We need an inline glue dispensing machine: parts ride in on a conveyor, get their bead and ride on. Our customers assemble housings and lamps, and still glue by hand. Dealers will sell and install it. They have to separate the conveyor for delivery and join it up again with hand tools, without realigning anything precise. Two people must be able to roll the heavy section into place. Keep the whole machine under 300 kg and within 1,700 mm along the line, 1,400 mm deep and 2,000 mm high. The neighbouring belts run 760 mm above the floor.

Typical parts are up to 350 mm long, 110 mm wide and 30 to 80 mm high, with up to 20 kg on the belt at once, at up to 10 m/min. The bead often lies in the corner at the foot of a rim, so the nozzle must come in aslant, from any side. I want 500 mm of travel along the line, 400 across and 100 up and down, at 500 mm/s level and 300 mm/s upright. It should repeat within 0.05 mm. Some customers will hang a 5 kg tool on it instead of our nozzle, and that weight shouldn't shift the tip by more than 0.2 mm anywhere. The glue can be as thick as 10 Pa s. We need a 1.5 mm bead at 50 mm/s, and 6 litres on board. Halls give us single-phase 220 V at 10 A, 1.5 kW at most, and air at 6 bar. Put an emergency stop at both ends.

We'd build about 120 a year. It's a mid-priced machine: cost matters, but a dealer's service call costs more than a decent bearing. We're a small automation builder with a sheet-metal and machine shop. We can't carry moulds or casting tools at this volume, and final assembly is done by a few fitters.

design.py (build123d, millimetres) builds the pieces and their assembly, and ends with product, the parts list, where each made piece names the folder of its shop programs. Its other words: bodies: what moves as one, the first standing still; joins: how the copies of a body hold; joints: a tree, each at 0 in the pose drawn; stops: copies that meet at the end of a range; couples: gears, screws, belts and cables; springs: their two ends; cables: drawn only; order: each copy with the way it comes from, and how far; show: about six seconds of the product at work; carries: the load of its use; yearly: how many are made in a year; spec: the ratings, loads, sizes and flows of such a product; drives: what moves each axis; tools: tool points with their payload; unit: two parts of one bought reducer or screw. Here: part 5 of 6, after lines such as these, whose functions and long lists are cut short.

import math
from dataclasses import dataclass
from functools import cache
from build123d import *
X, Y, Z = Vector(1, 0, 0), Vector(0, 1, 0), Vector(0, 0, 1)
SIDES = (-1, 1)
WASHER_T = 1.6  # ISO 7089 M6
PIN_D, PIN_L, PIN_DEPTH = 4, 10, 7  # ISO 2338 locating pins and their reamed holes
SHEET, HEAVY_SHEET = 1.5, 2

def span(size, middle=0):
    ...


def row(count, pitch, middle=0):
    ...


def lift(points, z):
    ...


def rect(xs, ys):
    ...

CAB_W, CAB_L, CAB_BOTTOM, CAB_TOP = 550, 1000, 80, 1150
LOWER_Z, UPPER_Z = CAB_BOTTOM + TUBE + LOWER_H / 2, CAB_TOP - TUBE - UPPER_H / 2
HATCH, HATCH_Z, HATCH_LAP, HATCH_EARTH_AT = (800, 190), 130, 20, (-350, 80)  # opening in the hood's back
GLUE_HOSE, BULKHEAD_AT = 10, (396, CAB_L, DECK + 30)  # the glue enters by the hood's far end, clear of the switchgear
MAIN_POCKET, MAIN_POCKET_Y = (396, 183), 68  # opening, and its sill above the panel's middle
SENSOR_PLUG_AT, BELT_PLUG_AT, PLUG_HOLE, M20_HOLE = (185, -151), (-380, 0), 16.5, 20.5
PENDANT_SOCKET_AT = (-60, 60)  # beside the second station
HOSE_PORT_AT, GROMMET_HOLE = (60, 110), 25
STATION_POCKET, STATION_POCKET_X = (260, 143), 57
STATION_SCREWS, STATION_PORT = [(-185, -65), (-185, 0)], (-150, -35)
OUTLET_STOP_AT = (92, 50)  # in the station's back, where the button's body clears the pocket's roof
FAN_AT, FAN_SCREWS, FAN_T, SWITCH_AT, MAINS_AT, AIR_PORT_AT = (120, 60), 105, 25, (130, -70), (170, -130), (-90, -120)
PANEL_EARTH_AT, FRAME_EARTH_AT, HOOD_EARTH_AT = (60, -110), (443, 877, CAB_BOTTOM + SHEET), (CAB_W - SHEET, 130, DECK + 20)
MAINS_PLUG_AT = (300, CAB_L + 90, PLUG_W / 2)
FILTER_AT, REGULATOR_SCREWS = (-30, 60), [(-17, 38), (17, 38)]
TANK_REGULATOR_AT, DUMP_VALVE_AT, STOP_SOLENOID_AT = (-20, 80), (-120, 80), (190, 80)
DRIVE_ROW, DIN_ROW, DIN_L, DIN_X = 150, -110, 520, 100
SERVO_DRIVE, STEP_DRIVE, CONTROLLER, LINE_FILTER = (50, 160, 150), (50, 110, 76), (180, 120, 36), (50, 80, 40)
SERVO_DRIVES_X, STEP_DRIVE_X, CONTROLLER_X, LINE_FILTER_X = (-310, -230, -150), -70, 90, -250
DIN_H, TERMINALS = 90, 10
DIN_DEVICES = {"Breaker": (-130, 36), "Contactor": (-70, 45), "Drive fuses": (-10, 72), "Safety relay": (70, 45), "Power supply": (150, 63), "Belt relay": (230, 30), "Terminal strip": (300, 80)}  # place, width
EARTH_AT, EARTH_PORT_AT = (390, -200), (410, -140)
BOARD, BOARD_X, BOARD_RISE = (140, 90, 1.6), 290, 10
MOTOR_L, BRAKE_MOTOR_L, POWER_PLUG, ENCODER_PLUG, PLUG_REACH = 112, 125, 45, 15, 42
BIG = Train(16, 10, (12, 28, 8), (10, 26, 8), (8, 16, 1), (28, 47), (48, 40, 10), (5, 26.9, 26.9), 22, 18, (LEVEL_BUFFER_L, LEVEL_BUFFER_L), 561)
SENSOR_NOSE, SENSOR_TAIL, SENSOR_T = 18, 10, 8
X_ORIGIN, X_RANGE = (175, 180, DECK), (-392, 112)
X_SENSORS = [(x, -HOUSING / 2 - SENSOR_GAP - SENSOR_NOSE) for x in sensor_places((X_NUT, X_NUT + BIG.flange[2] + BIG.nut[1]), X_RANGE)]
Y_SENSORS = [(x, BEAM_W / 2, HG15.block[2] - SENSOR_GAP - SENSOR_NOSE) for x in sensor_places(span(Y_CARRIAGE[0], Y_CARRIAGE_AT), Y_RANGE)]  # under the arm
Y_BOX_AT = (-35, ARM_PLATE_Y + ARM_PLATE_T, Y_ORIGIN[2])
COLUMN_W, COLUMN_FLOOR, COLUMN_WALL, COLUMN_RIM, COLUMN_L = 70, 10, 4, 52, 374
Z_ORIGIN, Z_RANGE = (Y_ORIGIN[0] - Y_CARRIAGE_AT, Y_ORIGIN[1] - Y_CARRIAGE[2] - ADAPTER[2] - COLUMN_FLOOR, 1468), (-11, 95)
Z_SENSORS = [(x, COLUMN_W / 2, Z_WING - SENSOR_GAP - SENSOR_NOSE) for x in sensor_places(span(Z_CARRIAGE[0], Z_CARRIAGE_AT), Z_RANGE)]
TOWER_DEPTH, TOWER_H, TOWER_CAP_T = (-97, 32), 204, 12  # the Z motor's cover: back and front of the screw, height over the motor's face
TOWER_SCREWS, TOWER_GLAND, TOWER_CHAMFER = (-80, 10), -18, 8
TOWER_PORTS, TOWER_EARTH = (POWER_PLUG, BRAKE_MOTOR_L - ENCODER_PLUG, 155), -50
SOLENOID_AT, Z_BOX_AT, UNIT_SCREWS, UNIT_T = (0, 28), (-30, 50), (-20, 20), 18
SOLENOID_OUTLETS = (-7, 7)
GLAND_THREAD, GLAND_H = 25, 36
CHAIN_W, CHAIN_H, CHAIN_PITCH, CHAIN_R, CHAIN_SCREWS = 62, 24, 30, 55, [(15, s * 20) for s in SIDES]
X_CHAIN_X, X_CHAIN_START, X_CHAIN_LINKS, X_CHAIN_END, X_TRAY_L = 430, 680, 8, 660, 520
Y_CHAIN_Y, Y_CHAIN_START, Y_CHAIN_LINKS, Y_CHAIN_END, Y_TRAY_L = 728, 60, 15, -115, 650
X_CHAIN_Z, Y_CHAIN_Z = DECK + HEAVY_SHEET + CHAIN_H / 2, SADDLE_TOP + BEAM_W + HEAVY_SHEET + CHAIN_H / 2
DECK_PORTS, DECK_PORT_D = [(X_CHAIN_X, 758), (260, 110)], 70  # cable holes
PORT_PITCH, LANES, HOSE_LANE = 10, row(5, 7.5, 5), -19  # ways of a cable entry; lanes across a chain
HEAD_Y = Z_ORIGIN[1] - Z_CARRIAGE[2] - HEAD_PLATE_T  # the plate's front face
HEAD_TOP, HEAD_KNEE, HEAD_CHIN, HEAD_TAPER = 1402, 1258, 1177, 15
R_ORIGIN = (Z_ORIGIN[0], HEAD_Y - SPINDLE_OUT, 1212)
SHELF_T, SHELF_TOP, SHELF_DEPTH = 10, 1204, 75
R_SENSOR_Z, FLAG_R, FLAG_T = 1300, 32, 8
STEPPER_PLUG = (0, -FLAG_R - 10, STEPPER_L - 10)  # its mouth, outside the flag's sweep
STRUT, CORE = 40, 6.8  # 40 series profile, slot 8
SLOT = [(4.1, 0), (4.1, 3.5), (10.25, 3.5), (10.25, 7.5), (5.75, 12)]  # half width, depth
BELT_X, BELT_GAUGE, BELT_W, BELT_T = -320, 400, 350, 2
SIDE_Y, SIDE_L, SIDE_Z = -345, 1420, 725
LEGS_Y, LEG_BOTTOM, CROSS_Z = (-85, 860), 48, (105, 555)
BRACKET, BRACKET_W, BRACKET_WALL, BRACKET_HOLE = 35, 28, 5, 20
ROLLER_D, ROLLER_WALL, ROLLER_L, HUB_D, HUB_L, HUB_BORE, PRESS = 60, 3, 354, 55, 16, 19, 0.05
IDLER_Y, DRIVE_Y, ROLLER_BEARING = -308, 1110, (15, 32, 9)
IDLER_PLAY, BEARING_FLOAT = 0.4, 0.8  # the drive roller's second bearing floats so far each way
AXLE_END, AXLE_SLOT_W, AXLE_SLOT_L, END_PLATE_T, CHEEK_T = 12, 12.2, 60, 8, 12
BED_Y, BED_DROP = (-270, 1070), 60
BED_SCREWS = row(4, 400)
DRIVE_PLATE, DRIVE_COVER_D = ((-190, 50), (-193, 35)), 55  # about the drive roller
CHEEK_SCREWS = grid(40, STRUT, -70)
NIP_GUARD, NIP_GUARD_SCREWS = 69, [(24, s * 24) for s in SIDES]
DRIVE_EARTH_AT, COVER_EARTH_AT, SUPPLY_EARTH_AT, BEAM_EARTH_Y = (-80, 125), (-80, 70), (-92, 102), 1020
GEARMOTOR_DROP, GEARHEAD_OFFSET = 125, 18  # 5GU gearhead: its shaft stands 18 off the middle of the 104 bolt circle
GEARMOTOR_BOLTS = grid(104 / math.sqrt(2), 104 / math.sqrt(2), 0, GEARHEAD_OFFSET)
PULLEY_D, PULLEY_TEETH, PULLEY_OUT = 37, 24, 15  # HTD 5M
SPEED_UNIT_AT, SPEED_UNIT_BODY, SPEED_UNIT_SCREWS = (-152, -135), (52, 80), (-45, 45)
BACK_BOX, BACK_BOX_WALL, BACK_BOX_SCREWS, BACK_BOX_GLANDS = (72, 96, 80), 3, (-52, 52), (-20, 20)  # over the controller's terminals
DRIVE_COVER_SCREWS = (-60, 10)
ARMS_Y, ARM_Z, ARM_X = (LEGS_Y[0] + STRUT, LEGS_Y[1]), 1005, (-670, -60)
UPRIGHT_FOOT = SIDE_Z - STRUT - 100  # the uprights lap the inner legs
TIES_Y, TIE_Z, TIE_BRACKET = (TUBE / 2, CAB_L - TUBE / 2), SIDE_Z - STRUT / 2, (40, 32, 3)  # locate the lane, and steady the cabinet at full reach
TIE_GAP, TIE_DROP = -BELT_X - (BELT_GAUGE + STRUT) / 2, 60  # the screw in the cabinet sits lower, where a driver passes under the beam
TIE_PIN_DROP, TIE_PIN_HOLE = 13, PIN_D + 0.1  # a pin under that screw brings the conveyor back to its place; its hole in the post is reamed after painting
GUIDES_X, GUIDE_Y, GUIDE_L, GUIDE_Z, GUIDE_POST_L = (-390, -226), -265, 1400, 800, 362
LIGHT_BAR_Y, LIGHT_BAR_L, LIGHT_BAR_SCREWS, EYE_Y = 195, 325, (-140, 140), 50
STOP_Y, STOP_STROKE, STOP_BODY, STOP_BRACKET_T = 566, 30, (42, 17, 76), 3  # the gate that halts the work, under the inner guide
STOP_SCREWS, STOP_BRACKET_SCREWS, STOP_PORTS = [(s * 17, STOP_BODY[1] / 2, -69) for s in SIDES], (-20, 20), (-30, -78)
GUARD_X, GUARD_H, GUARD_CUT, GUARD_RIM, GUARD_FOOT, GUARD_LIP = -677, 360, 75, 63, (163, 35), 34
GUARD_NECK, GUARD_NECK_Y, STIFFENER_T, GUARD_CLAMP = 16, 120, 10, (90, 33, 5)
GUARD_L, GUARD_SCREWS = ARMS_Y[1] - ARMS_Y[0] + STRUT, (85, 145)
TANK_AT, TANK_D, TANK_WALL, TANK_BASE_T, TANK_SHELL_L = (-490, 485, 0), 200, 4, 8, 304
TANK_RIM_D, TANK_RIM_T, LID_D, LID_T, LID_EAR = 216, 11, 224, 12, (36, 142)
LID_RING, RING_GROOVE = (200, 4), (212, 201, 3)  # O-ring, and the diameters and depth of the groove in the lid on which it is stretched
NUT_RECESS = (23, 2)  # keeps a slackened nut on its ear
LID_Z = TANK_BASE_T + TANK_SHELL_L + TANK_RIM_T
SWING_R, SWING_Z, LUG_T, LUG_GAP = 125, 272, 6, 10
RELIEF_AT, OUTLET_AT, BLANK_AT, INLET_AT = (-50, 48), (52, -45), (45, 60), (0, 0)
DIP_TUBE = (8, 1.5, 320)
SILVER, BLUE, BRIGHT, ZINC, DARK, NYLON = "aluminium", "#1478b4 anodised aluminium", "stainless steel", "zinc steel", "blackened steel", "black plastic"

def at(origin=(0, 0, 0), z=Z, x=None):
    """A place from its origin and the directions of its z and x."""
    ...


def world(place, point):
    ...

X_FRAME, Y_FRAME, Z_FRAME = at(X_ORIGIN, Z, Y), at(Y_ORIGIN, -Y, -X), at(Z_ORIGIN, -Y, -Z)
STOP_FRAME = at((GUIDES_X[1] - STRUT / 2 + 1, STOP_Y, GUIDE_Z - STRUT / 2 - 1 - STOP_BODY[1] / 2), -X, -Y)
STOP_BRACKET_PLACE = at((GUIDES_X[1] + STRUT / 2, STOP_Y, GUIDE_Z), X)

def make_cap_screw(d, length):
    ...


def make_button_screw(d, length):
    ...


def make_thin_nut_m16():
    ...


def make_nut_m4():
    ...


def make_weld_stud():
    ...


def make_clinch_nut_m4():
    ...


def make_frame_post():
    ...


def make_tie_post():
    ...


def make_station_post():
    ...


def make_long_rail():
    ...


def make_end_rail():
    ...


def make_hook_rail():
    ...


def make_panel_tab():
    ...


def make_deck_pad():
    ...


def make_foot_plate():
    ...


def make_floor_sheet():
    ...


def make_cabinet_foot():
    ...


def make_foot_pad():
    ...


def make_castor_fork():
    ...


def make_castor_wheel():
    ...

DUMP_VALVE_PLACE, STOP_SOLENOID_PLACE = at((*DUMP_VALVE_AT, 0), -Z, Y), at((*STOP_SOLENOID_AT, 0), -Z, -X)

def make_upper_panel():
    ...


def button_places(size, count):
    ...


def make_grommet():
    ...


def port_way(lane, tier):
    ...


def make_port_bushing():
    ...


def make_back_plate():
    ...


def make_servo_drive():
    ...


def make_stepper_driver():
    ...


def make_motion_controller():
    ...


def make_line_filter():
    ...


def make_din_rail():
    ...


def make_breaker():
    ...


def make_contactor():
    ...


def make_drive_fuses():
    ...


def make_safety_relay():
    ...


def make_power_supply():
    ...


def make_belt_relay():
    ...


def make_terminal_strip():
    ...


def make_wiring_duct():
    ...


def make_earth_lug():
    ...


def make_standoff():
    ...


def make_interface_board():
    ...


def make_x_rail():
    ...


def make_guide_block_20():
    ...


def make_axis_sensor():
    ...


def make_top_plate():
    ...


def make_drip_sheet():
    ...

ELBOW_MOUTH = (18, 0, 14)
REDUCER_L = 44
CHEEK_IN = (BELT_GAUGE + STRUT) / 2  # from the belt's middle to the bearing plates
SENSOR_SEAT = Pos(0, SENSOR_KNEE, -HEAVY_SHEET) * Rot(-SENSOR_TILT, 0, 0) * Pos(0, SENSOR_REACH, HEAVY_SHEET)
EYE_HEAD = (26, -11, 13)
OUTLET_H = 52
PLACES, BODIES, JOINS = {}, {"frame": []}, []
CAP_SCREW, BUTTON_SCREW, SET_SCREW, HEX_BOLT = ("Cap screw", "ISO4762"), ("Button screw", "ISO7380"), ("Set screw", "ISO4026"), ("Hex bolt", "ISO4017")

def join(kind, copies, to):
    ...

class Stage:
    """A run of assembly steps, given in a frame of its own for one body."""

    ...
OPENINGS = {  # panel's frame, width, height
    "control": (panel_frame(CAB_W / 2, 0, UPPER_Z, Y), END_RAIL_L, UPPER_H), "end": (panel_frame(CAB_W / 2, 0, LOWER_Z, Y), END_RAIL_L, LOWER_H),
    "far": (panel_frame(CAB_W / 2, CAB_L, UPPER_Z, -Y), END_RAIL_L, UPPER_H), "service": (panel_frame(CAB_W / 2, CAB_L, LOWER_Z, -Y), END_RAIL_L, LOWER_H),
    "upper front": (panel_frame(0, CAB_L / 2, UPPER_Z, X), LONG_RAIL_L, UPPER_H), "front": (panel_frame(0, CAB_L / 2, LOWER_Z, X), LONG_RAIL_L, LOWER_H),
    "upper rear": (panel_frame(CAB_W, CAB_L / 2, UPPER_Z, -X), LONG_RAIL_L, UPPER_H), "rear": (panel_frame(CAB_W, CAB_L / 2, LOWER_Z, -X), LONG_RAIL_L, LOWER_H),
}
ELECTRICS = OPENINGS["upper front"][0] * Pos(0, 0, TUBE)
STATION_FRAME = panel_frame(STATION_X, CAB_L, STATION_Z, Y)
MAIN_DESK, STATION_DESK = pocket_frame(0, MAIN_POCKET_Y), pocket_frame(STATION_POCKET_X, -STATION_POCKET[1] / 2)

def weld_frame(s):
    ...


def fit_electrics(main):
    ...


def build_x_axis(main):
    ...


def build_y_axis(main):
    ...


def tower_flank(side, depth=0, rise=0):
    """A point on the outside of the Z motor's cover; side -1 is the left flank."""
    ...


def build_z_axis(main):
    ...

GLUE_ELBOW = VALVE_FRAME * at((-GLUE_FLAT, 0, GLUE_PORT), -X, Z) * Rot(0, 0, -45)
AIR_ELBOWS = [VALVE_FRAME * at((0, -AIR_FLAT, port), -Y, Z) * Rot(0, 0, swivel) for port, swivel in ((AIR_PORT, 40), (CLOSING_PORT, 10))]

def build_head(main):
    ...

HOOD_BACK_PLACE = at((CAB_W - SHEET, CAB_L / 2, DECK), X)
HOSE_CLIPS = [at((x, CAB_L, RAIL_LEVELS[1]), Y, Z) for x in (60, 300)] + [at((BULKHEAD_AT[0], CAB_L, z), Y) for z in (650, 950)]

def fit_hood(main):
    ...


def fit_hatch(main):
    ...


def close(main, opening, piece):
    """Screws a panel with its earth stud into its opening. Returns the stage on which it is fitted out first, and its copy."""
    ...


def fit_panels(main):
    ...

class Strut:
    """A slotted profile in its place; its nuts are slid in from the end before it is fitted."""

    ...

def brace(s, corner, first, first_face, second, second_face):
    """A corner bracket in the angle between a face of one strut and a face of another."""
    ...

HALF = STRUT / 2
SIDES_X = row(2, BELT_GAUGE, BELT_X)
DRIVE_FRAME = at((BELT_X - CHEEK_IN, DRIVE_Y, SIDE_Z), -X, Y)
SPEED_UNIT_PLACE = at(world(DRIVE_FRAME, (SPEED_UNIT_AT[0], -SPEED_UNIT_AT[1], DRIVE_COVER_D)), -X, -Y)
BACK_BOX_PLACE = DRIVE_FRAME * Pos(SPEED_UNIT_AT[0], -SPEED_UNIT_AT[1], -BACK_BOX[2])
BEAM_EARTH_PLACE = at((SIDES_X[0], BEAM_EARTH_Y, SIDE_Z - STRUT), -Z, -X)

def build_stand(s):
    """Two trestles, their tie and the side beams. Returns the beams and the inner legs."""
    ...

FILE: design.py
def build_belt(s, beams):
    middle, width, hub = sum(BED_Y) / 2, ROLLER_BEARING[2], ROLLER_L / 2 - HUB_L
    s.put("Slider bed", at((BELT_X, middle, SIDE_Z + ROLLER_D / 2), -Z, Y), travel=100)
    for beam, x, inward in zip(beams, SIDES_X, (X, -X)):
        beam.fasten(s, [Vector(x, middle + y, SIDE_Z - HALF) + inward * HALF for y in BED_SCREWS], inward, HEAVY_SHEET, 12, BUTTON_SCREW)

    idler = s.group("idler roller", -Y).on(at((BELT_X, IDLER_Y, SIDE_Z), X), "idler")
    tube = idler.put("Roller tube")
    for way in (Z, -Z):
        end = idler.on(at(z=way))
        join("press", shell := end.put("Idler hub", Pos(0, 0, hub)), tube)
        if way is Z:
            axle = idler.on(body="frame").put("Idler axle", travel=420)
        outer, _ = end.bearing("6002", ROLLER_L / 2 - width, Z, inner="frame")
        join("press", outer, shell)
    front = SIDE_Y - END_PLATE_T
    s.many("Tension plate", [at((x, SIDE_Y, SIDE_Z), -Y) for x in SIDES_X], -Y)
    s.screws(CAP_SCREW, 8, 25, [(x, front, z) for x in SIDES_X for z in row(2, STRUT, SIDE_Z)], -Y)
    join("glue", s.many("Jack stud", [at((x, front - 8, SIDE_Z), -Y) for x in SIDES_X], -Y), axle)  # threadlocker
    s.many("Lock nut M6", [at((x, front, SIDE_Z), -Y) for x in SIDES_X], -Y)

    roller = s.group("drive roller", Y).on(at((BELT_X, DRIVE_Y, SIDE_Z), -X, Y), "drive roller")
    shaft = roller.put("Drive shaft")
    hubs = [roller.put("Drive hub", Pos(0, 0, hub), travel=110)]
    tube = roller.put("Roller tube", way=-Z, travel=420)
    hubs.append(roller.put("Drive hub", at((0, 0, -hub), -Z), -Z, 110))
    join("press", hubs, shaft)
    join("press", hubs, tube)
    for beam, piece, play, frame in zip(beams, ("Drive plate", "Bearing plate"), (0, BEARING_FLOAT), (DRIVE_FRAME, at((BELT_X + CHEEK_IN, DRIVE_Y, SIDE_Z), X, Y))):
        cheek = s.on(frame).group(piece.lower())
        cheek.put(piece)
        _, inner = cheek.bearing("6002", play, -Z, inner="drive roller")
        join("press", inner, shaft)
        cheek.put("Nip guard", way=-Z)
        cheek.screws(CAP_SCREW, 6, 20, lift(NIP_GUARD_SCREWS, CHEEK_T))
        beam.fasten(s, [world(frame, p) for p in CHEEK_SCREWS], Plane(frame).z_dir, CHEEK_T, 20)

    drive = s.on(DRIVE_FRAME)
    drive.unit([("Gearmotor", Pos(0, GEARMOTOR_DROP), None), ("Gearmotor shaft", Pos(0, GEARMOTOR_DROP), "belt motor")], -Z)
    bolts = [(x, GEARMOTOR_DROP + y) for x, y in GEARMOTOR_BOLTS]
    drive.many("Washer M6", [Pos(x, y, CHEEK_T) for x, y in bolts])
    drive.screws(CAP_SCREW, 6, 25, lift(bolts, CHEEK_T + WASHER_T))
    drive.earth_screw(at((*DRIVE_EARTH_AT, 0), -Z))
    beams[0].nut(BEAM_EARTH_PLACE.position, -Z, "Earth nut")
    s.earth_screw(BEAM_EARTH_PLACE)
    back = s.on(BACK_BOX_PLACE).group("back box", -Z)
    box = back.put("Back box")
    join("press", back.many("Insert M4", [Pos(0, y, BACK_BOX[2]) for y in BACK_BOX_SCREWS]), box)
    back.many("Mains gland", [at((0, y, 0), -Z) for y in BACK_BOX_GLANDS], -Z)
    back.many("Panel nut", [Pos(0, y, BACK_BOX_WALL) for y in BACK_BOX_GLANDS], travel=90)
    s.on(BACK_BOX_PLACE).screws(CAP_SCREW, 4, 20, [(0, y, BACK_BOX[2] + CHEEK_T) for y in BACK_BOX_SCREWS])
    for y, body in ((GEARMOTOR_DROP, "belt motor"), (0, "drive roller")):
        wheel = drive.on(Pos(0, y, PULLEY_OUT), body)
        wheel.put("Pulley")
        wheel.screws(SET_SCREW, 5, 8, [(14.5, 0, 5)], X)
    drive.put("Toothed belt", at((0, 0, PULLEY_OUT + 20), Z, Y), None, in_place="wound")  # endless: it goes on together with the two pulleys
    s.put("Conveyor belt", at((BELT_X, IDLER_Y, SIDE_Z), X, Y), None, in_place="threaded")
    for point in (COVER_EARTH_AT, SUPPLY_EARTH_AT):
        drive.earth_screw(Pos(*point, CHEEK_T))
    cover = s.group("drive cover", -X, 110)
    sheet = cover.put("Drive cover", at(world(DRIVE_FRAME, (0, 0, DRIVE_COVER_D)), X, Y))
    cover.on(DRIVE_FRAME).earth_stud(at((*COVER_EARTH_AT, DRIVE_COVER_D - SHEET), -Z), sheet)
    unit = cover.on(SPEED_UNIT_PLACE)
    unit.put("Speed controller", travel=110)
    unit.screws(BUTTON_SCREW, 3, 10, [(0, y, 4) for y in SPEED_UNIT_SCREWS])
    unit.many("Nut M3", [at((0, y, -SHEET), -Z) for y in SPEED_UNIT_SCREWS], -Z, 110)
    for side, edge in zip(SIDES, DRIVE_PLATE[0]):
        drive.screws(BUTTON_SCREW, 4, 8, [(edge + side * SHEET, -z, CHEEK_T / 2) for z in DRIVE_COVER_SCREWS], X * side)


def build_guides(s, beam, legs):
    """Two gallows on the inner side beam and legs carry the lane guides and the guard."""
    upright_x, under, arms, posts = SIDES_X[1] + STRUT, ARM_Z - HALF, [], {}
    posts_x = (GUIDES_X[0] - STRUT, GUIDES_X[1] + STRUT)
    for y, outward, leg in zip(ARMS_Y, (-Y, Y), legs):
        upright = Strut(s, "Upright", (upright_x, y, UPRIGHT_FOOT), Z, X)
        lap = Vector(upright_x - HALF, y, UPRIGHT_FOOT + STRUT) + outward * HALF
        if y in LEGS_Y:
            s.put("Joining plate", at(lap, outward), outward)
            for strut, across in ((leg, -HALF), (upright, HALF)):
                strut.fasten(s, [lap + (across, 0, z) for z in row(2, STRUT)], outward, BRACKET_WALL)
        else:
            brace(s, lap - Z * HALF, leg, X, upright, outward)
        brace(s, (upright_x - HALF, y, SIDE_Z + STRUT), beam, Z, upright, -X)
        brace(s, Vector(upright_x - HALF, y, SIDE_Z - HALF) - outward * HALF, beam, X, upright, -outward)
        arm = Strut(s, "Cross arm", (ARM_X[0], y, ARM_Z), X, Z)
        s.screws(CAP_SCREW, 8, 45, [(upright_x, y, ARM_Z + HALF - SLOT[-1][1])], travel=65)
        brace(s, (upright_x - HALF, y, under), arm, -Z, upright, -X)
        arm.caps(s, 0)
        arms.append(arm)
        for x in posts_x:
            foot = Vector(x, y, GUIDE_Z - HALF) + outward * STRUT
            post = posts[x, foot.Y] = Strut(s, "Guide post", foot, Z, outward)
            brace(s, Vector(x - HALF, y, ARM_Z) + outward * HALF, arm, outward, post, -X)
            post.caps(s, GUIDE_POST_L)
    outer, inner = (Strut(s, "Lane guide", (x, GUIDE_Y, GUIDE_Z), Y, Z, length=GUIDE_L) for x in GUIDES_X)
    for (x, y), post in posts.items():
        if x == posts_x[0]:
            for side in (-Y, Y):
                brace(s, Vector(x + HALF, y, GUIDE_Z) + side * HALF, outer, -X, post, side)
        else:
            brace(s, (x - HALF, y, GUIDE_Z + HALF), inner, Z, post, -X)
    for guide in (outer, inner):
        guide.caps(s, 0, GUIDE_L)
    back = at((GUIDES_X[1] + HALF, LIGHT_BAR_Y, GUIDE_Z), X)
    s.many("Sensor bracket", [back * Pos(y, 0) for y in LIGHT_BAR_SCREWS], X)
    inner.fasten(s, [world(back, (y, 0)) for y in LIGHT_BAR_SCREWS], X, HEAVY_SHEET, 12)
    bar = s.on(back * SENSOR_SEAT)
    bar.put("Part sensor bar", way=Y)
    bar.screws(BUTTON_SCREW, 4, 8, [(y, 0, HEAVY_SHEET) for y in LIGHT_BAR_SCREWS])
    s.put("Stop bracket", STOP_BRACKET_PLACE)
    inner.fasten(s, [world(STOP_BRACKET_PLACE, (y, 0)) for y in STOP_BRACKET_SCREWS], X, STOP_BRACKET_T, 12)
    stop = s.on(STOP_FRAME)
    stop.unit([("Stop cylinder", Pos(), None), ("Stop gate", Pos(), "stop gate")], None, path=[[-100, 0, 0], [0, 0, GUIDE_POST_L]])
    stop.screws(BUTTON_SCREW, 4, 10, [Vector(p) + Y * STOP_BRACKET_T for p in STOP_SCREWS], Y)
    s.put("Entry sensor", at((GUIDES_X[0], EYE_Y, GUIDE_Z + HALF), Z, Y))
    outer.fasten(s, [(GUIDES_X[0], EYE_Y, GUIDE_Z + HALF)], Z, BRACKET_WALL)

    guard, middle, sill = s.group("guard"), sum(ARMS_Y) / 2, ARM_Z + HALF
    face = guard.put("Guard face", at((GUARD_X, middle, sill), X))
    join("weld", guard.put("Guard rim", at((GUARD_X + SHEET, middle, sill + GUARD_H), -Z, Y), X), face)
    under_crown = (GUARD_X + SHEET + GUARD_NECK / 2, middle, sill + GUARD_H - SHEET - STIFFENER_T / 2)
    join("weld", guard.put("Guard stiffener", at(under_crown, Y), X - Z), face)
    for arm, y in zip(arms, ARMS_Y):
        s.put("Guard clamp", Pos(GUARD_X + SHEET, y, sill + SHEET))
        arm.fasten(s, [(GUARD_X + SHEET + x, y, sill) for x in GUARD_SCREWS], Z, SHEET + GUARD_CLAMP[2])


def tie_to_cabinet(main, s, beam):
    t = TIE_BRACKET[2]
    for end, y, pin in zip(("near", "far"), TIES_Y, ("Locating pin", "Diamond pin")):
        aside = s.group(f"{end} tie bracket", X, 60)
        bracket = aside.put("Tie bracket", at((-TIE_GAP / 2, y + BRACKET_HOLE, TIE_Z), -Y, Z))
        join("press", aside.put(pin, at((-PIN_D, y, TIE_Z - TIE_DROP - TIE_PIN_DROP), X, Y), X, 20), bracket)
    beam.fasten(s, [(-TIE_GAP, y, TIE_Z) for y in TIES_Y], X, t, 12)
    main.screws(CAP_SCREW, 6, 16, [(-t, y, TIE_Z - TIE_DROP) for y in TIES_Y], -X)


LID_TOP = LID_Z + LID_T


def build_tank(s):
    base = s.put("Tank base")
    shell = s.put("Tank shell", Pos(0, 0, TANK_BASE_T))
    join("weld", [base, s.put("Tank rim", Pos(0, 0, TANK_BASE_T + TANK_SHELL_L))], shell)
    clamps = [s.on(Rot(0, 0, 90 * i) * Pos(SWING_R, 0, SWING_Z)) for i in range(4)]
    outside = LUG_GAP / 2 + LUG_T
    for clamp in clamps:
        join("weld", clamp.many("Tank lug", [at((0, y, 0), -Y) for y in (-LUG_GAP / 2, outside)], X), shell)
    for clamp in clamps:
        clamp.put("Swing bolt", way=X)
        clamp.screws(HEX_BOLT, 8, 30, [(0, outside, 0)], Y)  # class 10.9
        clamp.put("Nut M8", at((0, -outside, 0), -Y), -Y, 15)
    join("rests", s.put("Tank liner", Pos(0, 0, TANK_BASE_T), travel=350), base)
    lid = s.group("tank lid", travel=350)
    lid.put("Tank lid", Pos(0, 0, LID_Z))
    lid.put("Lid gasket", Pos(0, 0, LID_Z + RING_GROOVE[2] / 2), -Z)
    lid.put("Relief valve", Pos(*RELIEF_AT, LID_TOP))
    lid.put("Blanking plug", Pos(*BLANK_AT, LID_TOP))
    lid.put("Tank elbow", Pos(*INLET_AT, LID_TOP))
    outlet = lid.unit([(piece, Pos(*OUTLET_AT, LID_TOP) * Rot(0, 0, 180), None) for piece in ("Outlet valve", "Outlet lever")])
    join("press", outlet[1], outlet[0])  # the lever sits on the stem, which turns inside the valve
    join("glue", lid.put("Dip tube", Pos(*OUTLET_AT, LID_TOP - DIP_TUBE[2]), -Z), outlet[0])  # anaerobic thread sealant keeps the tank's air out of the glue
    for clamp in clamps:
        clamp.put("Eye nut", Pos(0, 0, LID_TOP - NUT_RECESS[1] - SWING_Z) * Rot(0, 0, 60))


MAIN = Stage()
weld_frame(MAIN)
fit_electrics(MAIN)
close(MAIN, "upper front", "Upper panel")
DRIVES = {"X": build_x_axis(MAIN), "Y": build_y_axis(MAIN), "Z": build_z_axis(MAIN)}
build_head(MAIN)
fit_hood(MAIN)
fit_panels(MAIN)
CONVEYOR = MAIN.group("conveyor", -X, 600)
SIDE_BEAMS, INNER_LEGS = build_stand(CONVEYOR)
build_belt(CONVEYOR, SIDE_BEAMS)
build_guides(CONVEYOR, SIDE_BEAMS[1], INNER_LEGS)
tie_to_cabinet(MAIN, CONVEYOR, SIDE_BEAMS[1])
build_tank(MAIN.group("tank", -X, 400).on(Pos(*TANK_AT)))
fit_hatch(MAIN)
REDUCER_PLACE = at((-228, 565, 1115), (1, -1, -1.6), X + Y)
MAIN.on(body="Z slide").put("Hose reducer", REDUCER_PLACE, -Y)
MAIN.put("Mains plug", at(MAINS_PLUG_AT, -X), Y)


# ================================================================ cables and tubes
CABLES = []
LEAD, HOSE, AIR_TUBE = "black rubber", "#e9e9ee plastic", "#3a78d0 plastic"
MAINS, CONTROL, PLUS, EARTH = "#7a4a2a plastic", "#2a4fa0 plastic", "#c8202c plastic", "#7ab030 plastic"


def node(body, point, direction):
    return [body, [round(c, 2) for c in Vector(point)], [round(c, 4) for c in Vector(direction).normalized()]]


def laid(body, corners, radius=23):
    """Straight runs through corners, bent round at radius."""
    corners = [Vector(c) for c in corners]
    ways = [(b - a).normalized() for a, b in zip(corners, corners[1:])]
    nodes = [node(body, corners[0], ways[0])]
    for corner, before, after in zip(corners[1:], ways, ways[1:]):
        back = radius * math.tan(math.radians(before.get_angle(after)) / 2)
        if back > 0.5:
            nodes += [node(body, corner - before * back, before), node(body, corner + after * back, after)]
    return nodes + [node(body, corners[-1], ways[-1])]


def hanging(start, points, end):
    """A free curve between two nodes, through (body, point) pairs."""
    line = [Vector(start[1]), *(Vector(p) for _, p in points), Vector(end[1])]
    return [node(body, p, (line[i + 2] - line[i + 1]).normalized() + (line[i + 1] - line[i]).normalized()) for i, (body, p) in enumerate(points)] + [end]


def cable(d, finish, nodes):
    CABLES.append({"d": d, "finish": finish, "through": nodes})


def on_plate(*points):
    return [world(ELECTRICS, p) for p in points]


def on_panel(opening, point, depth):
    return world(OPENINGS[opening][0], (*point, depth))


def moved(point, **axes):
    return Vector(*(axes.get(name, value) for name, value in zip("xyz", Vector(point))))


def device_top(x, size, out=20):
    return world(ELECTRICS, (x, DRIVE_ROW + size[1] / 2, out))


def din_bottom(x):
    return world(ELECTRICS, (x, DIN_ROW - DIN_H / 2, 25))


def board_terminal(x):
    return world(ELECTRICS, (BOARD_X + x, DRIVE_ROW + BOARD[1] / 2 - 3, BOARD_RISE + 4))


LOFT = CAB_TOP - 50  # cables cross the cabinet at this height
BARREL = Vector(-13, 0, 6)  # where the wire leaves an earth lug
EARTH_POINT = world(ELECTRICS, Vector(EARTH_AT) + BARREL)


def through_deck(port, lane, tier, z):
    """From the loft up through one way of a cable entry."""
    way = Vector(DECK_PORTS[port]) + port_way(lane, tier)
    return [moved(way, z=LOFT), moved(way, z=z)]


def along_x_chain(corners, across, rise, radius=23):
    """Returns the nodes and the chain's mouth."""
    x, z = X_CHAIN_X + across, X_CHAIN_Z + rise
    bend, top = X_CHAIN_END - 275, X_CHAIN_Z + 2 * CHAIN_R - rise
    nodes = laid("frame", [*corners, (x, X_CHAIN_START + 15, z), (x, bend, z)], radius)
    return nodes + [node("X slide", (x, bend, top), Y)], Vector(x, X_CHAIN_END - 2 * CHAIN_PITCH, top)


def along_y_chain(nodes, mouth, across, rise, radius=23):
    y, z, bend, top = Y_CHAIN_Y + across, Y_CHAIN_Z - rise, Y_CHAIN_START - Y_CHAIN_LINKS * CHAIN_PITCH, Y_CHAIN_Z + 2 * CHAIN_R + rise
    nodes = nodes + laid("X slide", [mouth, moved(mouth, y=y), (370 + across, y, mouth.Z), (290 + across, y, z), (bend, y, z)], radius)
    return nodes + [node("Y slide", (bend, y, top), X)], Vector(Y_CHAIN_END - 2 * CHAIN_PITCH, y, top)


def to_saddle(start, lane, tier):
    """From corners in the cabinet up through the top plate and along a lane of the X chain."""
    loft, top = through_deck(0, lane, tier, X_CHAIN_Z + 4 * tier)
    return along_x_chain([*start, moved(loft, z=Vector(start[-1]).Z), top], LANES[lane], 4 * tier)


def to_column(start, lane, tier):
    """On from the saddle, along the same lane of the Y chain."""
    return along_y_chain(*to_saddle(start, lane, tier), LANES[lane], 4 * tier)


def draw_chain_bends():
    for across in row(4, 14):
        x, bend, top = X_CHAIN_X + across, X_CHAIN_END - 275, X_CHAIN_Z + 2 * CHAIN_R
        cable(18, NYLON, [node("frame", (x, X_CHAIN_START - X_CHAIN_LINKS * CHAIN_PITCH, X_CHAIN_Z), -Y), node("frame", (x, bend, X_CHAIN_Z), -Y),
                          node("X slide", (x, bend, top), Y), node("X slide", (x, X_CHAIN_END - 2 * CHAIN_PITCH, top), Y)])
        y, bend, top = Y_CHAIN_Y + across, Y_CHAIN_START - Y_CHAIN_LINKS * CHAIN_PITCH, Y_CHAIN_Z + 2 * CHAIN_R
        cable(18, NYLON, [node("X slide", (bend, y, Y_CHAIN_Z), -X), node("Y slide", (bend, y, top), X), node("Y slide", (Y_CHAIN_END - 2 * CHAIN_PITCH, y, top), X)])


def up_from(point):
    return [point, moved(point, z=LOFT)]


TOWER_MOUTH, HEAD_MOUTH = tower_flank(0, TOWER_GLAND, TOWER_H + GLAND_H), Vector(R_ORIGIN[0], R_ORIGIN[1], HEAD_TOP + GLAND_H)
CONDUIT_ARCH = [(-65, 543, 1771), (-10, 440, 1718), (-8, 340, 1596), (-47, 340, 1519), (-78, 486, 1479)]  # stays in front of the hood with Y drawn in and Z down


def square_to(points, i):
    """The place across a run of points at one of them; its y points to the side on which further tubes are tied."""
    way = Vector(points[i + 1]) - Vector(points[i - 1])
    return at(points[i], way, way.cross(X + Y))


def on_conduit(i):
    return square_to([TOWER_MOUTH, *CONDUIT_ARCH, HEAD_MOUTH], i + 1)


def along_conduit(shift):
    start = node("Y slide", TOWER_MOUTH + shift, Z)
    arch = [("Y slide" if i < 3 else "Z slide", Vector(p) + shift) for i, p in enumerate(CONDUIT_ARCH)]
    return [start] + hanging(start, arch, node("Z slide", HEAD_MOUTH + shift, -Z))


def wire_x_axis():
    for d, back, out, tier in ((7, POWER_PLUG, 110, 1), (6, MOTOR_L - ENCODER_PLUG, 80, -1)):
        plug = world(X_FRAME, (-back, -PLUG_REACH, BIG.height))
        cable(d, LEAD, laid("frame", [*up_from(device_top(SERVO_DRIVES_X[0], SERVO_DRIVE, out)), *through_deck(1, 2, tier, plug.Z), plug + X * 10, plug]))
    for i, ((along, across), way) in enumerate(zip(X_SENSORS, ((0, 1), (1, 1), (3, 1)))):
        tail, x = world(X_FRAME, (along, across - SENSOR_TAIL, SENSOR_T / 2)), DECK_PORTS[1][0] - 6 + 5 * i
        cable(3, LEAD, laid("frame", [*up_from(device_top(CONTROLLER_X - 70 + 10 * i, CONTROLLER)), *through_deck(1, *way, tail.Z), (x, X_ORIGIN[1], tail.Z), moved(tail, x=x), tail], 10))


def wire_y_axis():
    for d, back, out, tier in ((6.5, POWER_PLUG, 110, -1), (6, MOTOR_L - ENCODER_PLUG, 80, 1)):
        plug = world(Y_FRAME, (-back, -PLUG_REACH, BIG.height))
        nodes, mouth = to_saddle(up_from(device_top(SERVO_DRIVES_X[1], SERVO_DRIVE, out)), 0, tier)
        over = Y_CHAIN_Z - 4 * tier
        cable(d, LEAD, nodes + laid("X slide", [mouth, moved(mouth, y=plug.Y), (370, plug.Y, mouth.Z), (290, plug.Y, over), moved(plug, z=over), plug]))
    box = Vector(Y_BOX_AT) + Y * (UNIT_T / 2)
    nodes, mouth = to_saddle(up_from(device_top(CONTROLLER_X - 20, CONTROLLER)), 4, 1)
    cable(6, LEAD, nodes + laid("X slide", [mouth, moved(mouth, y=800), (80, 800, box.Z), box + X * 65, box + X * 28]))
    for sensor, x in zip(Y_SENSORS, (18, 5, -14)):
        tail = world(Y_FRAME, Vector(sensor) + (0, SENSOR_T / 2, -SENSOR_TAIL))
        below = moved(box + X * x, z=tail.Z)
        round_the_back = [moved(tail, y=box.Y)] if abs(tail.X - below.X) > 40 else [tail + Y * 12]
        cable(3, LEAD, laid("X slide", [tail, *round_the_back, below, moved(below, z=box.Z - 18)], 10))

def wire_column():
    box = tower_flank(1, *Z_BOX_AT) + X * (UNIT_T / 2)
    for d, out, tier, port, back in ((7, 110, 1, TOWER_PORTS[0], 0), (6, 80, -1, TOWER_PORTS[1], 10)):
        plug = tower_flank(0, -PLUG_REACH, port)
        nodes, mouth = to_column(up_from(device_top(SERVO_DRIVES_X[2], SERVO_DRIVE, out)), 2, tier)
        cable(d, LEAD, nodes + laid("Y slide", [mouth, moved(mouth, x=plug.X + back), moved(plug, y=mouth.Y + back), plug]))
    lug = tower_flank(0, TOWER_EARTH - 18, 3)
    nodes, mouth = to_column([EARTH_POINT, *up_from(EARTH_POINT + X * 170)], 4, -1)
    entry = moved(lug + Y * 14, z=Z_ORIGIN[2] + TOWER_PORTS[0] - 6)
    cable(3, EARTH, nodes + laid("Y slide", [mouth, moved(mouth, x=entry.X), moved(entry, y=mouth.Y), entry, lug + Y * 14, lug], 10))
    nodes, mouth = to_column(up_from(board_terminal(-40)), 3, -1)
    cable(6, LEAD, nodes + laid("Y slide", [mouth, moved(mouth, x=box.X), moved(box, y=mouth.Y), box + Y * 28]))
    for i, sensor in enumerate(Z_SENSORS):
        tail = world(Z_FRAME, Vector(sensor) + (0, SENSOR_T / 2 + 2, -SENSOR_TAIL))
        cable(3, LEAD, laid("Y slide", [tail, tail + Y * (11 + 4 * i), moved(tail + Y * (11 + 4 * i), z=box.Z - 18)], 10))
    coil = tower_flank(-1, SOLENOID_AT[0] - 62, SOLENOID_AT[1]) - X * 11
    cable(3, LEAD, laid("Y slide", [coil, moved(coil, y=695), (box.X, 695, coil.Z - 5), box + (0, 28, -12)], 10))

    inside = tower_flank(0, TOWER_GLAND, TOWER_PORTS[2])
    nodes, mouth = to_column(up_from(device_top(STEP_DRIVE_X, STEP_DRIVE, 50)), 3, 1)
    shift, motor = X * -3.5, moved(R_ORIGIN, z=SHELF_TOP) + STEPPER_PLUG
    nodes += laid("Y slide", [mouth, moved(mouth, x=inside.X), moved(inside + shift, y=mouth.Y + 12), inside + shift, inside + shift + Z * 40])
    cable(6, LEAD, nodes + along_conduit(shift) + [node("Z slide", HEAD_MOUTH + shift - Z * 55, -Z), node("Z slide", motor + Z * 45, -Z), node("Z slide", motor, -Z)])
    shift, sensor = X * 3.5, Vector(R_ORIGIN[0], HEAD_Y - SENSOR_T / 2, R_SENSOR_Z + SENSOR_TAIL)
    nodes = laid("Y slide", [box + Z * 18, moved(box, z=inside.Z), (box.X, 700, inside.Z), moved(inside + shift, y=700), inside + shift, inside + shift + Z * 40], 12)
    cable(3, LEAD, nodes + along_conduit(shift) + [node("Z slide", HEAD_MOUTH + shift - Z * 50, -Z), node("Z slide", sensor, -Z)])
    cable(28, NYLON, along_conduit(Vector()))


# The tubes follow the conduit, then hang close beside the head, so that they stay inside the guard at full stroke
TUBE_ARCH = [("Y slide", (-110, 572, 1728)), *(("Y slide" if i < 3 else "Z slide", world(on_conduit(i), (0, 22))) for i in range(4)), ("Z slide", (-104, 468, 1461)),
             ("Z slide", (-190, 525, 1438)), ("Z slide", (-240, 615, 1383)), ("Z slide", (-256, 636, 1275)), ("Z slide", (-252, 612, 1175))]


def on_tubes(i):
    return square_to([TOWER_MOUTH - X * COLUMN_W, *(p for _, p in TUBE_ARCH), REDUCER_PLACE.position], i + 1)


def into(elbow_place):
    return node("R spindle", world(elbow_place, ELBOW_MOUTH), -Plane(elbow_place).x_dir)


AIR_BOWS = ([(-212, 483, 1039), (-256, 402, 1051), (-242, 383, 1024)], [(-215, 506, 1080), (-262, 409, 1094), (-247, 383, 1052)])  # slack for half a turn of the valve each way


def lay_air_tubes():
    """From the filter-regulator to the valve's solenoid and its two ports, and to the front panel for the tank and the work stop."""
    solenoid = tower_flank(-1, *SOLENOID_AT) - X * (UNIT_T / 2)
    (filter_x, y), (port_x, port_y) = FILTER_AT, AIR_PORT_AT

    def from_filter(side):
        x = port_x + 4 * side
        return [on_panel("service", p, depth) for p, depth in (((filter_x - 20, y - 10 * side), -30), ((x, y - 10 * side), -30), ((x, port_y), -30), ((x, port_y), 90))]

    nodes, mouth = to_column(from_filter(1), 1, 1)
    low = 1410
    cable(6, HOSE, nodes + laid("Y slide", [mouth, moved(mouth, x=-82), (-82, 715, low), (-205, 690, low), (-195, solenoid.Y, low), moved(solenoid, z=low), solenoid - Z * 28], 19))
    for across, finish, side, bow, elbow_place in zip(SOLENOID_OUTLETS, (LEAD, HOSE), SIDES, AIR_BOWS, AIR_ELBOWS):
        start = node("Y slide", solenoid + (0, across, 28), Z)
        arch = [(body, world(on_tubes(i), (3.5 * side, 8))) for i, (body, _) in enumerate(TUBE_ARCH)]
        arch += [("Z slide", p) for p in (*(world(REDUCER_PLACE, (-13, 3.5 * side, z)) for z in (0, REDUCER_L)), *bow)]
        cable(6, finish, [start] + hanging(start, [("Y slide", (-140, 564 + across, 1630)), *arch], into(elbow_place)))

    # The tubes on the front panel
    def front(place, x, y, depth):
        return on_panel("front", (place[0] + x, place[1] + y), depth)

    regulator, ports = TANK_REGULATOR_AT, -UNIT_T / 2
    cable(6, AIR_TUBE, laid("frame", [*from_filter(-1), front(HOSE_PORT_AT, -3, 0, 90), front(HOSE_PORT_AT, -3, 0, -30), front(regulator, 35, 10, -30), front(regulator, 20, 10, -30)], 19))
    cable(6, AIR_TUBE, [node("frame", front(regulator, -20, 0, -30), -Y), node("frame", front(DUMP_VALVE_AT, 28, 0, ports), -Y)])
    inlet = Vector(TANK_AT) + (*INLET_AT, LID_TOP) + ELBOW_MOUTH
    cable(6, HOSE, laid("frame", [front(DUMP_VALVE_AT, -28, 0, ports), front(DUMP_VALVE_AT, -60, 0, ports), inlet + X * 70 + Z * 70, inlet + X * 35, inlet], 19))
    cable(6, AIR_TUBE, laid("frame", [front(regulator, 20, -10, -30), front(regulator, 50, -10, -30), front(regulator, 90, -60, ports), front(STOP_SOLENOID_AT, 0, -60, ports), front(STOP_SOLENOID_AT, 0, -28, ports)], 19))
    for across, port in zip(SOLENOID_OUTLETS, STOP_PORTS):
        outlet, fitting = world(OPENINGS["front"][0] * STOP_SOLENOID_PLACE, (across, 28, UNIT_T / 2)), world(STOP_FRAME, (-STOP_BODY[0] / 2 - 16, 0, port))
        cable(6, AIR_TUBE, laid("frame", [outlet, moved(outlet, z=fitting.Z), moved(fitting, y=outlet.Y), fitting]))


TAIL_BOW = [("Z slide", p) for p in ((-186, 507, 1033), (-244, 399, 1025), (-232, 384, 985))]  # slack for half a turn of the valve each way
COIL_AT = Vector(GUIDES_X[0] - STRUT, ARMS_Y[0] - STRUT - HALF - 7, 1055)


def lay_glue_hose():
    """10 x 8 hose from the tank round the cabinet's outside to the bulkhead union, on through both chains and over the tower; a 6 mm tail hangs in a bow and turns with the valve."""
    outlet, bulkhead = Vector(TANK_AT) + (*OUTLET_AT, LID_TOP + OUTLET_H), Vector(BULKHEAD_AT)
    rail, _, _, top = (world(clip, (0, 0, 8)) for clip in HOSE_CLIPS)
    outside = [outlet, moved(outlet, z=rail.Z - 20), (-45, CAB_L - 250, rail.Z), moved(rail, x=-45), moved(top, z=rail.Z), top + Z * 40, bulkhead + Y * 85, bulkhead + Y * 20]
    cable(GLUE_HOSE, HOSE, laid("frame", outside, 40))
    lane = Vector(bulkhead.X, DECK_PORTS[0][1], X_CHAIN_Z)
    nodes, mouth = along_y_chain(*along_x_chain([bulkhead - Y * 20, bulkhead - Y * 60, lane], HOSE_LANE, 0, 40), HOSE_LANE, 0, 31)
    nodes += laid("Y slide", [mouth, moved(mouth, x=-75), (-75, 690, 1376), (-170, 680, 1376)], 40)
    rising, down = [("Y slide", p) for p in ((-255, 660, 1474), (-245, 630, 1583), (-180, 602, 1675))], Plane(REDUCER_PLACE).z_dir
    cable(GLUE_HOSE, HOSE, nodes + hanging(nodes[-1], rising + TUBE_ARCH, node("Z slide", REDUCER_PLACE.position, down)) + [node("Z slide", world(REDUCER_PLACE, (0, 0, 18)), down)])
    end = into(GLUE_ELBOW)
    tail = [node("Z slide", world(REDUCER_PLACE, (0, 0, z)), down) for z in (26, REDUCER_L)]
    cable(6, HOSE, [*tail, *hanging(tail[-1], TAIL_BOW, node("R spindle", Vector(end[1]) - Vector(end[2]) * 40, end[2])), end])
    turns = [(r, math.tau * (i + 1.5) / 6, -1.1 * i) for i, r in enumerate([76] * 6 + [83] * 7 + [104] * 6)]  # spare tube, coiled on the near post
    cable(6, HOSE, [node("frame", COIL_AT + (1.06 * r * math.cos(a), y, 1.12 * r * math.sin(a) - r), (-math.sin(a), 0, math.cos(a))) for r, a, y in turns])


def fit_cable_ties():
    """Round the conduit and the tubes, round the tubes alone, and round the near post and its coil."""

    def tie(body, place, width, height):
        corners = [(0, -height / 2), *rect(span(width), span(height))[1:], (-width / 2, -height / 2), (0, -height / 2)]
        cable(3, "white plastic", laid(body, [world(place, p) for p in corners], min(width, height, 32) / 2 - 1))

    for body, i in (("Y slide", 1), ("Z slide", 3)):
        tie(body, on_conduit(i) * Pos(0, 10), 32, 54)
    for body, place in (("Y slide", at((-96, 585, 1726), Z, X + Y)), ("Z slide", at((-91, 481, 1466), (-1, 1, -1), X + Y))):
        tie(body, place, 70, 36)
    for i in (6, 7, 8):
        tie("Z slide", on_tubes(i) * Pos(0, 3), 21, 22)
    tie("Z slide", REDUCER_PLACE * Pos(-4, 0, REDUCER_L - 3), 27, 21)
    for z in (967, 861):
        tie("frame", Pos(COIL_AT.X, ARMS_Y[0] - STRUT, z), STRUT + 11, STRUT + 11)
    tie("frame", at(COIL_AT + (52, -10, -8), (1, 0, -0.7), Y), 28, 24)


def wire_cabinet():
    upper = {"stepper": (-80, STEP_DRIVE), "R control": (-60, STEP_DRIVE), "axes": (20, CONTROLLER), "stop input": (120, CONTROLLER), "controller": (100, CONTROLLER),
             "signals": (160, CONTROLLER), "board": (240, BOARD), "board inputs": (280, BOARD), "board output": (340, BOARD)}
    for axis, x in zip("XYZ", SERVO_DRIVES_X):
        upper |= {f"{axis} drive": (x - 10, SERVO_DRIVE), f"{axis} control": (x + 10, SERVO_DRIVE), f"{axis} torque off": (x + 10, SERVO_DRIVE)}
    ends = {name: (x, DRIVE_ROW - size[1] / 2) for name, (x, size) in upper.items()}
    lower = {"breaker": -140, "contactor in": -80, "mirror contact": -80, "contactor out": -60, "contactor coil": -60, "X fuse": -38, "Y fuse": -20, "Z fuse": 0, "belt fuse": 18,
             "safety out": 60, "safety": 80, "feedback": 80, "supply in": 140, "24 V": 160, "relay": 220, "relay coil": 240, "terminals": 300}
    ends |= {name: (x, DIN_ROW + DIN_H / 2) for name, x in lower.items()} | {"filter in": (-260, DIN_ROW + 40), "filter out": (-240, DIN_ROW + 40)}
    mains = [("breaker", "filter in"), ("filter out", "contactor in"), ("filter out", "supply in"), ("contactor out", "Y fuse"), ("belt fuse", "relay"),
             ("X fuse", "X drive"), ("Y fuse", "Y drive"), ("Z fuse", "Z drive")]
    control = [("24 V", "controller"), ("24 V", "safety"), ("24 V", "terminals"), ("signals", "board inputs"), ("board output", "relay coil"), ("board output", "Z control"),
               *(("axes", f"{axis} control") for axis in "XYZR"), ("mirror contact", "feedback"),
               *(("safety out", name) for name in ("contactor coil", "stepper", "board", "stop input", "X torque off", "Y torque off", "Z torque off"))]
    for i, pair in enumerate(mains + control):
        (xa, ya), (xb, yb) = (ends[name] for name in pair)
        lane, z = 4 * (i % 11 - 5), 12 if "board" in " ".join(pair) else 17 + 7 * (i // 11)
        for rise, finish in ((0, CONTROL), (3, MAINS if pair in mains else PLUS)):
            cable(3, finish, laid("frame", on_plate(*lift([(xa, ya), (xa, lane), (xb, lane), (xb, yb)], z + rise)), 12))

    def down_to(x, *corners):
        return [din_bottom(x), moved(din_bottom(x), z=Vector(corners[0]).Z), *corners]

    def from_input(x, *corners):
        loft = up_from(device_top(x, CONTROLLER))
        return [*loft, loft[1] + X * 180, moved(loft[1] + X * 180, z=Vector(corners[0]).Z), *corners]

    def two_leads(corners, radius):
        for side, finish in zip(SIDES, (CONTROL, PLUS)):
            cable(2, finish, laid("frame", [Vector(c) + (side, side, 0) for c in corners], radius))

    def to_desk(i, contact=0):
        x, y = button_places(MAIN_POCKET, 4)[i]
        tail, behind = (world(OPENINGS["control"][0] * MAIN_DESK, (x + 5 * contact, y, z)) for z in (-39, -75))
        return [moved(behind, z=590 + 5 * i + 3 * contact), behind, tail]

    def to_station(i, contact=0):
        x, y = button_places(STATION_POCKET, 3)[i]
        tail, behind = (world(STATION_FRAME * STATION_DESK, (x + 5 * contact, y, z)) for z in (-39, -52))
        lane = world(STATION_FRAME, STATION_PORT) + (3 * contact, 0, 4 * i - 4)
        return [(lane.X, 935, 640), moved(lane, y=935), moved(lane, y=behind.Y + 15), (10, behind.Y + 15, lane.Z), behind + (12, 15, 20), behind, tail]

    def to_outlet_stop(side):
        x, y = OUTLET_STOP_AT
        return [world(STATION_FRAME, (x + out * side, y, z)) for out, z in ((30, 84.5), (30, 48), (5, 48), (5, 59))]

    ways, relay, inputs = iter(row(TERMINALS, 8, DIN_DEVICES["Terminal strip"][0])[5:]), row(4, 10, DIN_DEVICES["Safety relay"][0]), row(4, 15, CONTROLLER_X + 45)
    two_leads(down_to(relay[0], *to_desk(0, -1)), 12)  # both stop channels: from the relay through the three stop buttons in turn, and back
    two_leads([*reversed(to_desk(0, 1)), *to_station(0, -1)], 9)
    *lane, _, behind, tail = to_station(0, 1)
    two_leads([tail, behind, behind + (0, 10, 20), *to_outlet_stop(1)], 7)
    riser = to_outlet_stop(-1)
    two_leads(down_to(relay[3], *lane, moved(riser[0], z=lane[-1][2]), *riser), 9)
    two_leads(down_to(relay[1], *to_desk(2)), 12)  # reset
    two_leads(down_to(relay[2], *to_station(2)), 9)
    two_leads(from_input(inputs[0], *to_desk(1)[1:]), 12)  # start
    two_leads(from_input(inputs[2], *to_station(1)[1:]), 9)
    two_leads(from_input(inputs[1], *to_desk(3)[1:]), 12)  # stop
    cable(6, LEAD, laid("frame", from_input(inputs[3], *(on_panel("far", PENDANT_SOCKET_AT, depth) for depth in (100, 42)))))
    coil = world(OPENINGS["front"][0] * STOP_SOLENOID_PLACE, (-45, 15, 18))
    terminal = on_plate(*((BOARD_X + 52, DRIVE_ROW - BOARD[1] / 2 + y, z) for y, z in ((3, 14), (-25, 14), (-25, 150))))
    inside, outside = (on_panel("front", HOSE_PORT_AT, depth) + Y * 5 for depth in (120, -18))
    two_leads([*terminal, moved(terminal[-1], z=inside.Z), inside, outside, moved(coil, z=outside.Z), coil], 9)
    two_leads(down_to(next(ways), on_panel("service", (FAN_AT[0] - 110, FAN_AT[1]), 20), on_panel("service", (FAN_AT[0] - 59, FAN_AT[1]), 20)), 23)
    switch, plug = on_panel("service", SWITCH_AT, 45), Vector(MAINS_PLUG_AT)
    inside, outside = (on_panel("service", MAINS_AT, depth) for depth in (90, -90))
    cable(6, MAINS, laid("frame", down_to(next(ways), switch + (6, -90, 0), switch + X * 6)))
    cable(9, LEAD, laid("frame", down_to(next(ways), inside, outside, moved(outside, z=plug.Z), plug), 30))
    cable(6, MAINS, laid("frame", down_to(DIN_DEVICES["Breaker"][0], switch + (-6, -150, 0), switch - X * 6)))
    cable(3, EARTH, laid("frame", down_to(next(ways), *on_plate((EARTH_AT[0] - 35, EARTH_AT[1], 3), (EARTH_AT[0] - 18, EARTH_AT[1], 3))), 10))
    belt_plug, sensor_plug = on_panel("front", BELT_PLUG_AT, 15) + Z * 3, on_panel("control", SENSOR_PLUG_AT, 15)
    cable(6, MAINS, laid("frame", down_to(DIN_DEVICES["Belt relay"][0], belt_plug + X * 55, belt_plug)))
    cable(5, LEAD, laid("frame", [*up_from(board_terminal(40)), (300, 800, LOFT), (300, 800, 620), (300, 110, 620), sensor_plug + Y * 60, sensor_plug]))


def wire_earth():
    """From the stud on the frame to the back plate, every panel, the hood, its hatch and the belt plug; from the drive plate to the gearmotor, the cover and the conveyor's frame."""
    hub, level = Vector(FRAME_EARTH_AT) + BARREL, LOWER_Z + PANEL_EARTH_AT[1]

    def to_hub(*corners):
        drop = [moved(corners[-1], z=level)] * (corners[-1].Z > level + 1)
        cable(3, EARTH, laid("frame", [*corners, *drop, moved(hub, z=level), hub], 12))

    to_hub(EARTH_POINT, EARTH_POINT + X * 200)
    barrel = (PANEL_EARTH_AT[0] + BARREL.X, PANEL_EARTH_AT[1])
    for opening in OPENINGS:
        way = [(barrel, 25), (EARTH_PORT_AT, 25), (EARTH_PORT_AT, 120)] if opening == "upper front" else [(barrel, 120)]
        to_hub(*(on_panel(opening, *place) for place in [(barrel, SHEET + BARREL.Z), *way]))
    lug = world(at(HOOD_EARTH_AT, -X), BARREL)
    to_hub(lug, lug - X * 60, through_deck(1, 4, -1, lug.Z)[1])
    hatch = world(HOOD_BACK_PLACE * at((*HATCH_EARTH_AT, SHEET), -Z), BARREL)
    cable(3, EARTH, laid("frame", [lug, lug - X * 50, hatch - X * 50, hatch], 12))
    to_hub(*(on_panel("front", BELT_PLUG_AT, depth) - Z * 4 for depth in (15, 120)))
    x, y = DRIVE_EARTH_AT[0] + BARREL.X, DRIVE_EARTH_AT[1]
    cable(3, EARTH, laid("frame", [world(DRIVE_FRAME, p) for p in ((x, y, -BARREL.Z), (x, y, -110), (-66, y, -110))], 12))
    plate, beam = world(DRIVE_FRAME, (x, y, -BARREL.Z)), world(BEAM_EARTH_PLACE, BARREL)
    cable(3, EARTH, laid("frame", [plate, moved(beam, z=plate.Z), beam], 12))
    x, y = COVER_EARTH_AT[0] + BARREL.X, COVER_EARTH_AT[1]
    cable(3, EARTH, laid("frame", [world(DRIVE_FRAME, (x, y, z)) for z in (CHEEK_T + BARREL.Z, DRIVE_COVER_D - SHEET - BARREL.Z)]))


def wire_conveyor():
    belt_plug, sensor_plug = on_panel("front", BELT_PLUG_AT, -40), on_panel("control", SENSOR_PLUG_AT, -40)
    terminals, (supply, motor) = BACK_BOX[2] + DRIVE_COVER_D - 100, BACK_BOX_GLANDS

    def in_box(*points):
        return [world(BACK_BOX_PLACE, p) for p in points]

    box = world(DRIVE_FRAME, (-66, motor - SPEED_UNIT_AT[1], -135))
    cable(8, LEAD, laid("frame", [*in_box((0, motor, terminals), (0, motor, BACK_BOX[2] - 135)), box], 25))
    y, z = LEGS_Y[0] - HALF - 8, CROSS_Z[1]
    coil = [node("frame", (-235 + 27 * math.cos(a), y - 9 * a / math.tau, z + 27 * math.sin(a)), (-math.sin(a), 0, math.cos(a))) for a in (math.tau * i / 4 for i in range(1, 12))]
    gland, clear = in_box((0, supply, 12), (0, supply, -40))
    lead = [*laid("frame", [gland, clear, (-160, gland.Y - 40, 660), (-160, y + 60, 660), (-175, y, z + 28), (-215, y, z + 27)], 25), *coil,
            *laid("frame", [(-205, y - 22, z - 36), (-165, y - 10, z - 70), (-165, 20, z - 150), belt_plug - X * 60, belt_plug], 25)]
    cable(8, LEAD, [node("frame", *in_box((0, supply, terminals)), X), *lead])
    lug, gap = Vector(SUPPLY_EARTH_AT) - (SPEED_UNIT_AT[0], -SPEED_UNIT_AT[1]) + (-18, 0, BACK_BOX[2] + CHEEK_T + BARREL.Z), SPEED_UNIT_BODY[0] / 2 + 2
    earth_core = in_box(lug, moved(lug, x=gap), (gap, lug.Y, terminals - 8), (0, supply, terminals - 14), (0, supply, 13))
    cable(3, EARTH, laid("frame", earth_core, 9) + lead)  # the lead's third core, from the drive plate to the plug's earth pin
    corner = Vector(SIDES_X[1] + 80, sensor_plug.Y - 30, sensor_plug.Z)
    home = [corner, sensor_plug - Y * 30, sensor_plug]
    bar = world(at((GUIDES_X[1] + HALF, LIGHT_BAR_Y, GUIDE_Z), X) * SENSOR_SEAT, (-LIGHT_BAR_L / 2, 0, -11))
    cable(4, LEAD, laid("frame", [bar, moved(bar, y=5), (-150, -25, 825), (-142, corner.Y - 3, 808), (-85, corner.Y - 3, 768), *home], 14))
    eye, arm = world(at((GUIDES_X[0], EYE_Y, GUIDE_Z + HALF), Z, Y), Vector(EYE_HEAD) - X * 14), ARMS_Y[0] + HALF + 4
    up_the_post = [eye, moved(eye, y=25), (-425, 0, 826), (-445, arm, 826), (-445, arm, ARM_Z + 5), (-300, arm, ARM_Z + 10), (-250, arm, ARM_Z + 24)]
    round_the_upright = [(-200, ARMS_Y[0] + 10, ARM_Z + 34), (-135, corner.Y - 3, ARM_Z + 24), (-112, corner.Y - 3, 970), (-155, corner.Y - 3, 905), (-155, corner.Y - 8, 820), (-85, corner.Y - 8, 768)]
    cable(4, LEAD, laid("frame", [*up_the_post, *round_the_upright, *home], 14))


draw_chain_bends()
wire_x_axis()
wire_y_axis()
wire_column()
lay_air_tubes()
lay_glue_hose()
fit_cable_ties()
wire_cabinet()
wire_earth()
wire_conveyor()


def placed(piece, shape):
    return [place * shape for place in PLACES[piece]]


if __name__ == "__main__":
    assembly = Compound(children=[
        *placed("Tie post", make_tie_post()),  # Tie post
        *placed("Station post", make_station_post()),  # Station post
        *placed("Frame post", make_frame_post()),  # Frame post
        *placed("Long rail", make_long_rail()),  # Long rail
        *placed("End rail", make_end_rail()),  # End rail
        *placed("Hook rail", make_hook_rail()),  # Hook rail
        *placed("Floor sheet", make_floor_sheet()),  # Floor sheet
        *placed("Weld stud", make_weld_stud()),  # Weld stud
        *placed("Earth lug", make_earth_lug()),  # Earth lug
        *placed("Nut M4", make_nut_m4()),  # Nut M4
        *placed("Deck pad", make_deck_pad()),  # Deck pad
        *placed("Panel tab", make_panel_tab()),  # Panel tab
        *placed("Foot plate", make_foot_plate()),  # Foot plate
        *placed("Thin nut M16", make_thin_nut_m16()),  # Thin nut M16
        *placed("Cabinet foot", make_cabinet_foot()),  # Cabinet foot
        *placed("Foot pad", make_foot_pad()),  # Foot pad
        *placed("Castor fork", make_castor_fork()),  # Castor fork
        *placed("Castor wheel", make_castor_wheel()),  # Castor wheel
        *placed("Back plate", make_back_plate()),  # Back plate
        *placed("Standoff", make_standoff()),  # Standoff
        *placed("Clinch nut M4", make_clinch_nut_m4()),  # Clinch nut M4
        *placed("Grommet", make_grommet()),  # Grommet
        *placed("Wiring duct", make_wiring_duct()),  # Wiring duct
        *placed("Button screw M4x8", make_button_screw(4, 8)),  # Button screw M4x8
        *placed("DIN rail", make_din_rail()),  # DIN rail
        *placed("Button screw M4x6", make_button_screw(4, 6)),  # Button screw M4x6
        *placed("Breaker", make_breaker()),  # Breaker
        *placed("Contactor", make_contactor()),  # Contactor
        *placed("Drive fuses", make_drive_fuses()),  # Drive fuses
        *placed("Safety relay", make_safety_relay()),  # Safety relay
        *placed("Power supply", make_power_supply()),  # Power supply
        *placed("Belt relay", make_belt_relay()),  # Belt relay
        *placed("Terminal strip", make_terminal_strip()),  # Terminal strip
        *placed("Servo drive", make_servo_drive()),  # Servo drive
        *placed("Stepper driver", make_stepper_driver()),  # Stepper driver
        *placed("Motion controller", make_motion_controller()),  # Motion controller
        *placed("Line filter", make_line_filter()),  # Line filter
        *placed("Interface board", make_interface_board()),  # Interface board
        *placed("Button screw M3x6", make_button_screw(3, 6)),  # Button screw M3x6
        *placed("Button screw M5x8", make_button_screw(5, 8)),  # Button screw M5x8
        *placed("Upper panel", make_upper_panel()),  # Upper panel
        *placed("Top plate", make_top_plate()),  # Top plate
        *placed("Drip sheet", make_drip_sheet()),  # Drip sheet
        *placed("Button screw M3x8", make_button_screw(3, 8)),  # Button screw M3x8
        *placed("Port bushing", make_port_bushing()),  # Port bushing
        *placed("Button screw M8x20", make_button_screw(8, 20)),  # Button screw M8x20
        *placed("X rail", make_x_rail()),  # X rail
        *placed("Guide block 20", make_guide_block_20()),  # Guide block 20
        *placed("Cap screw M5x18", make_cap_screw(5, 18)),  # Cap screw M5x18
        *placed("Axis sensor", make_axis_sensor()),  # Axis sensor
        *placed("Cap screw M3x12", make_cap_screw(3, 12)),  # Cap screw M3x12
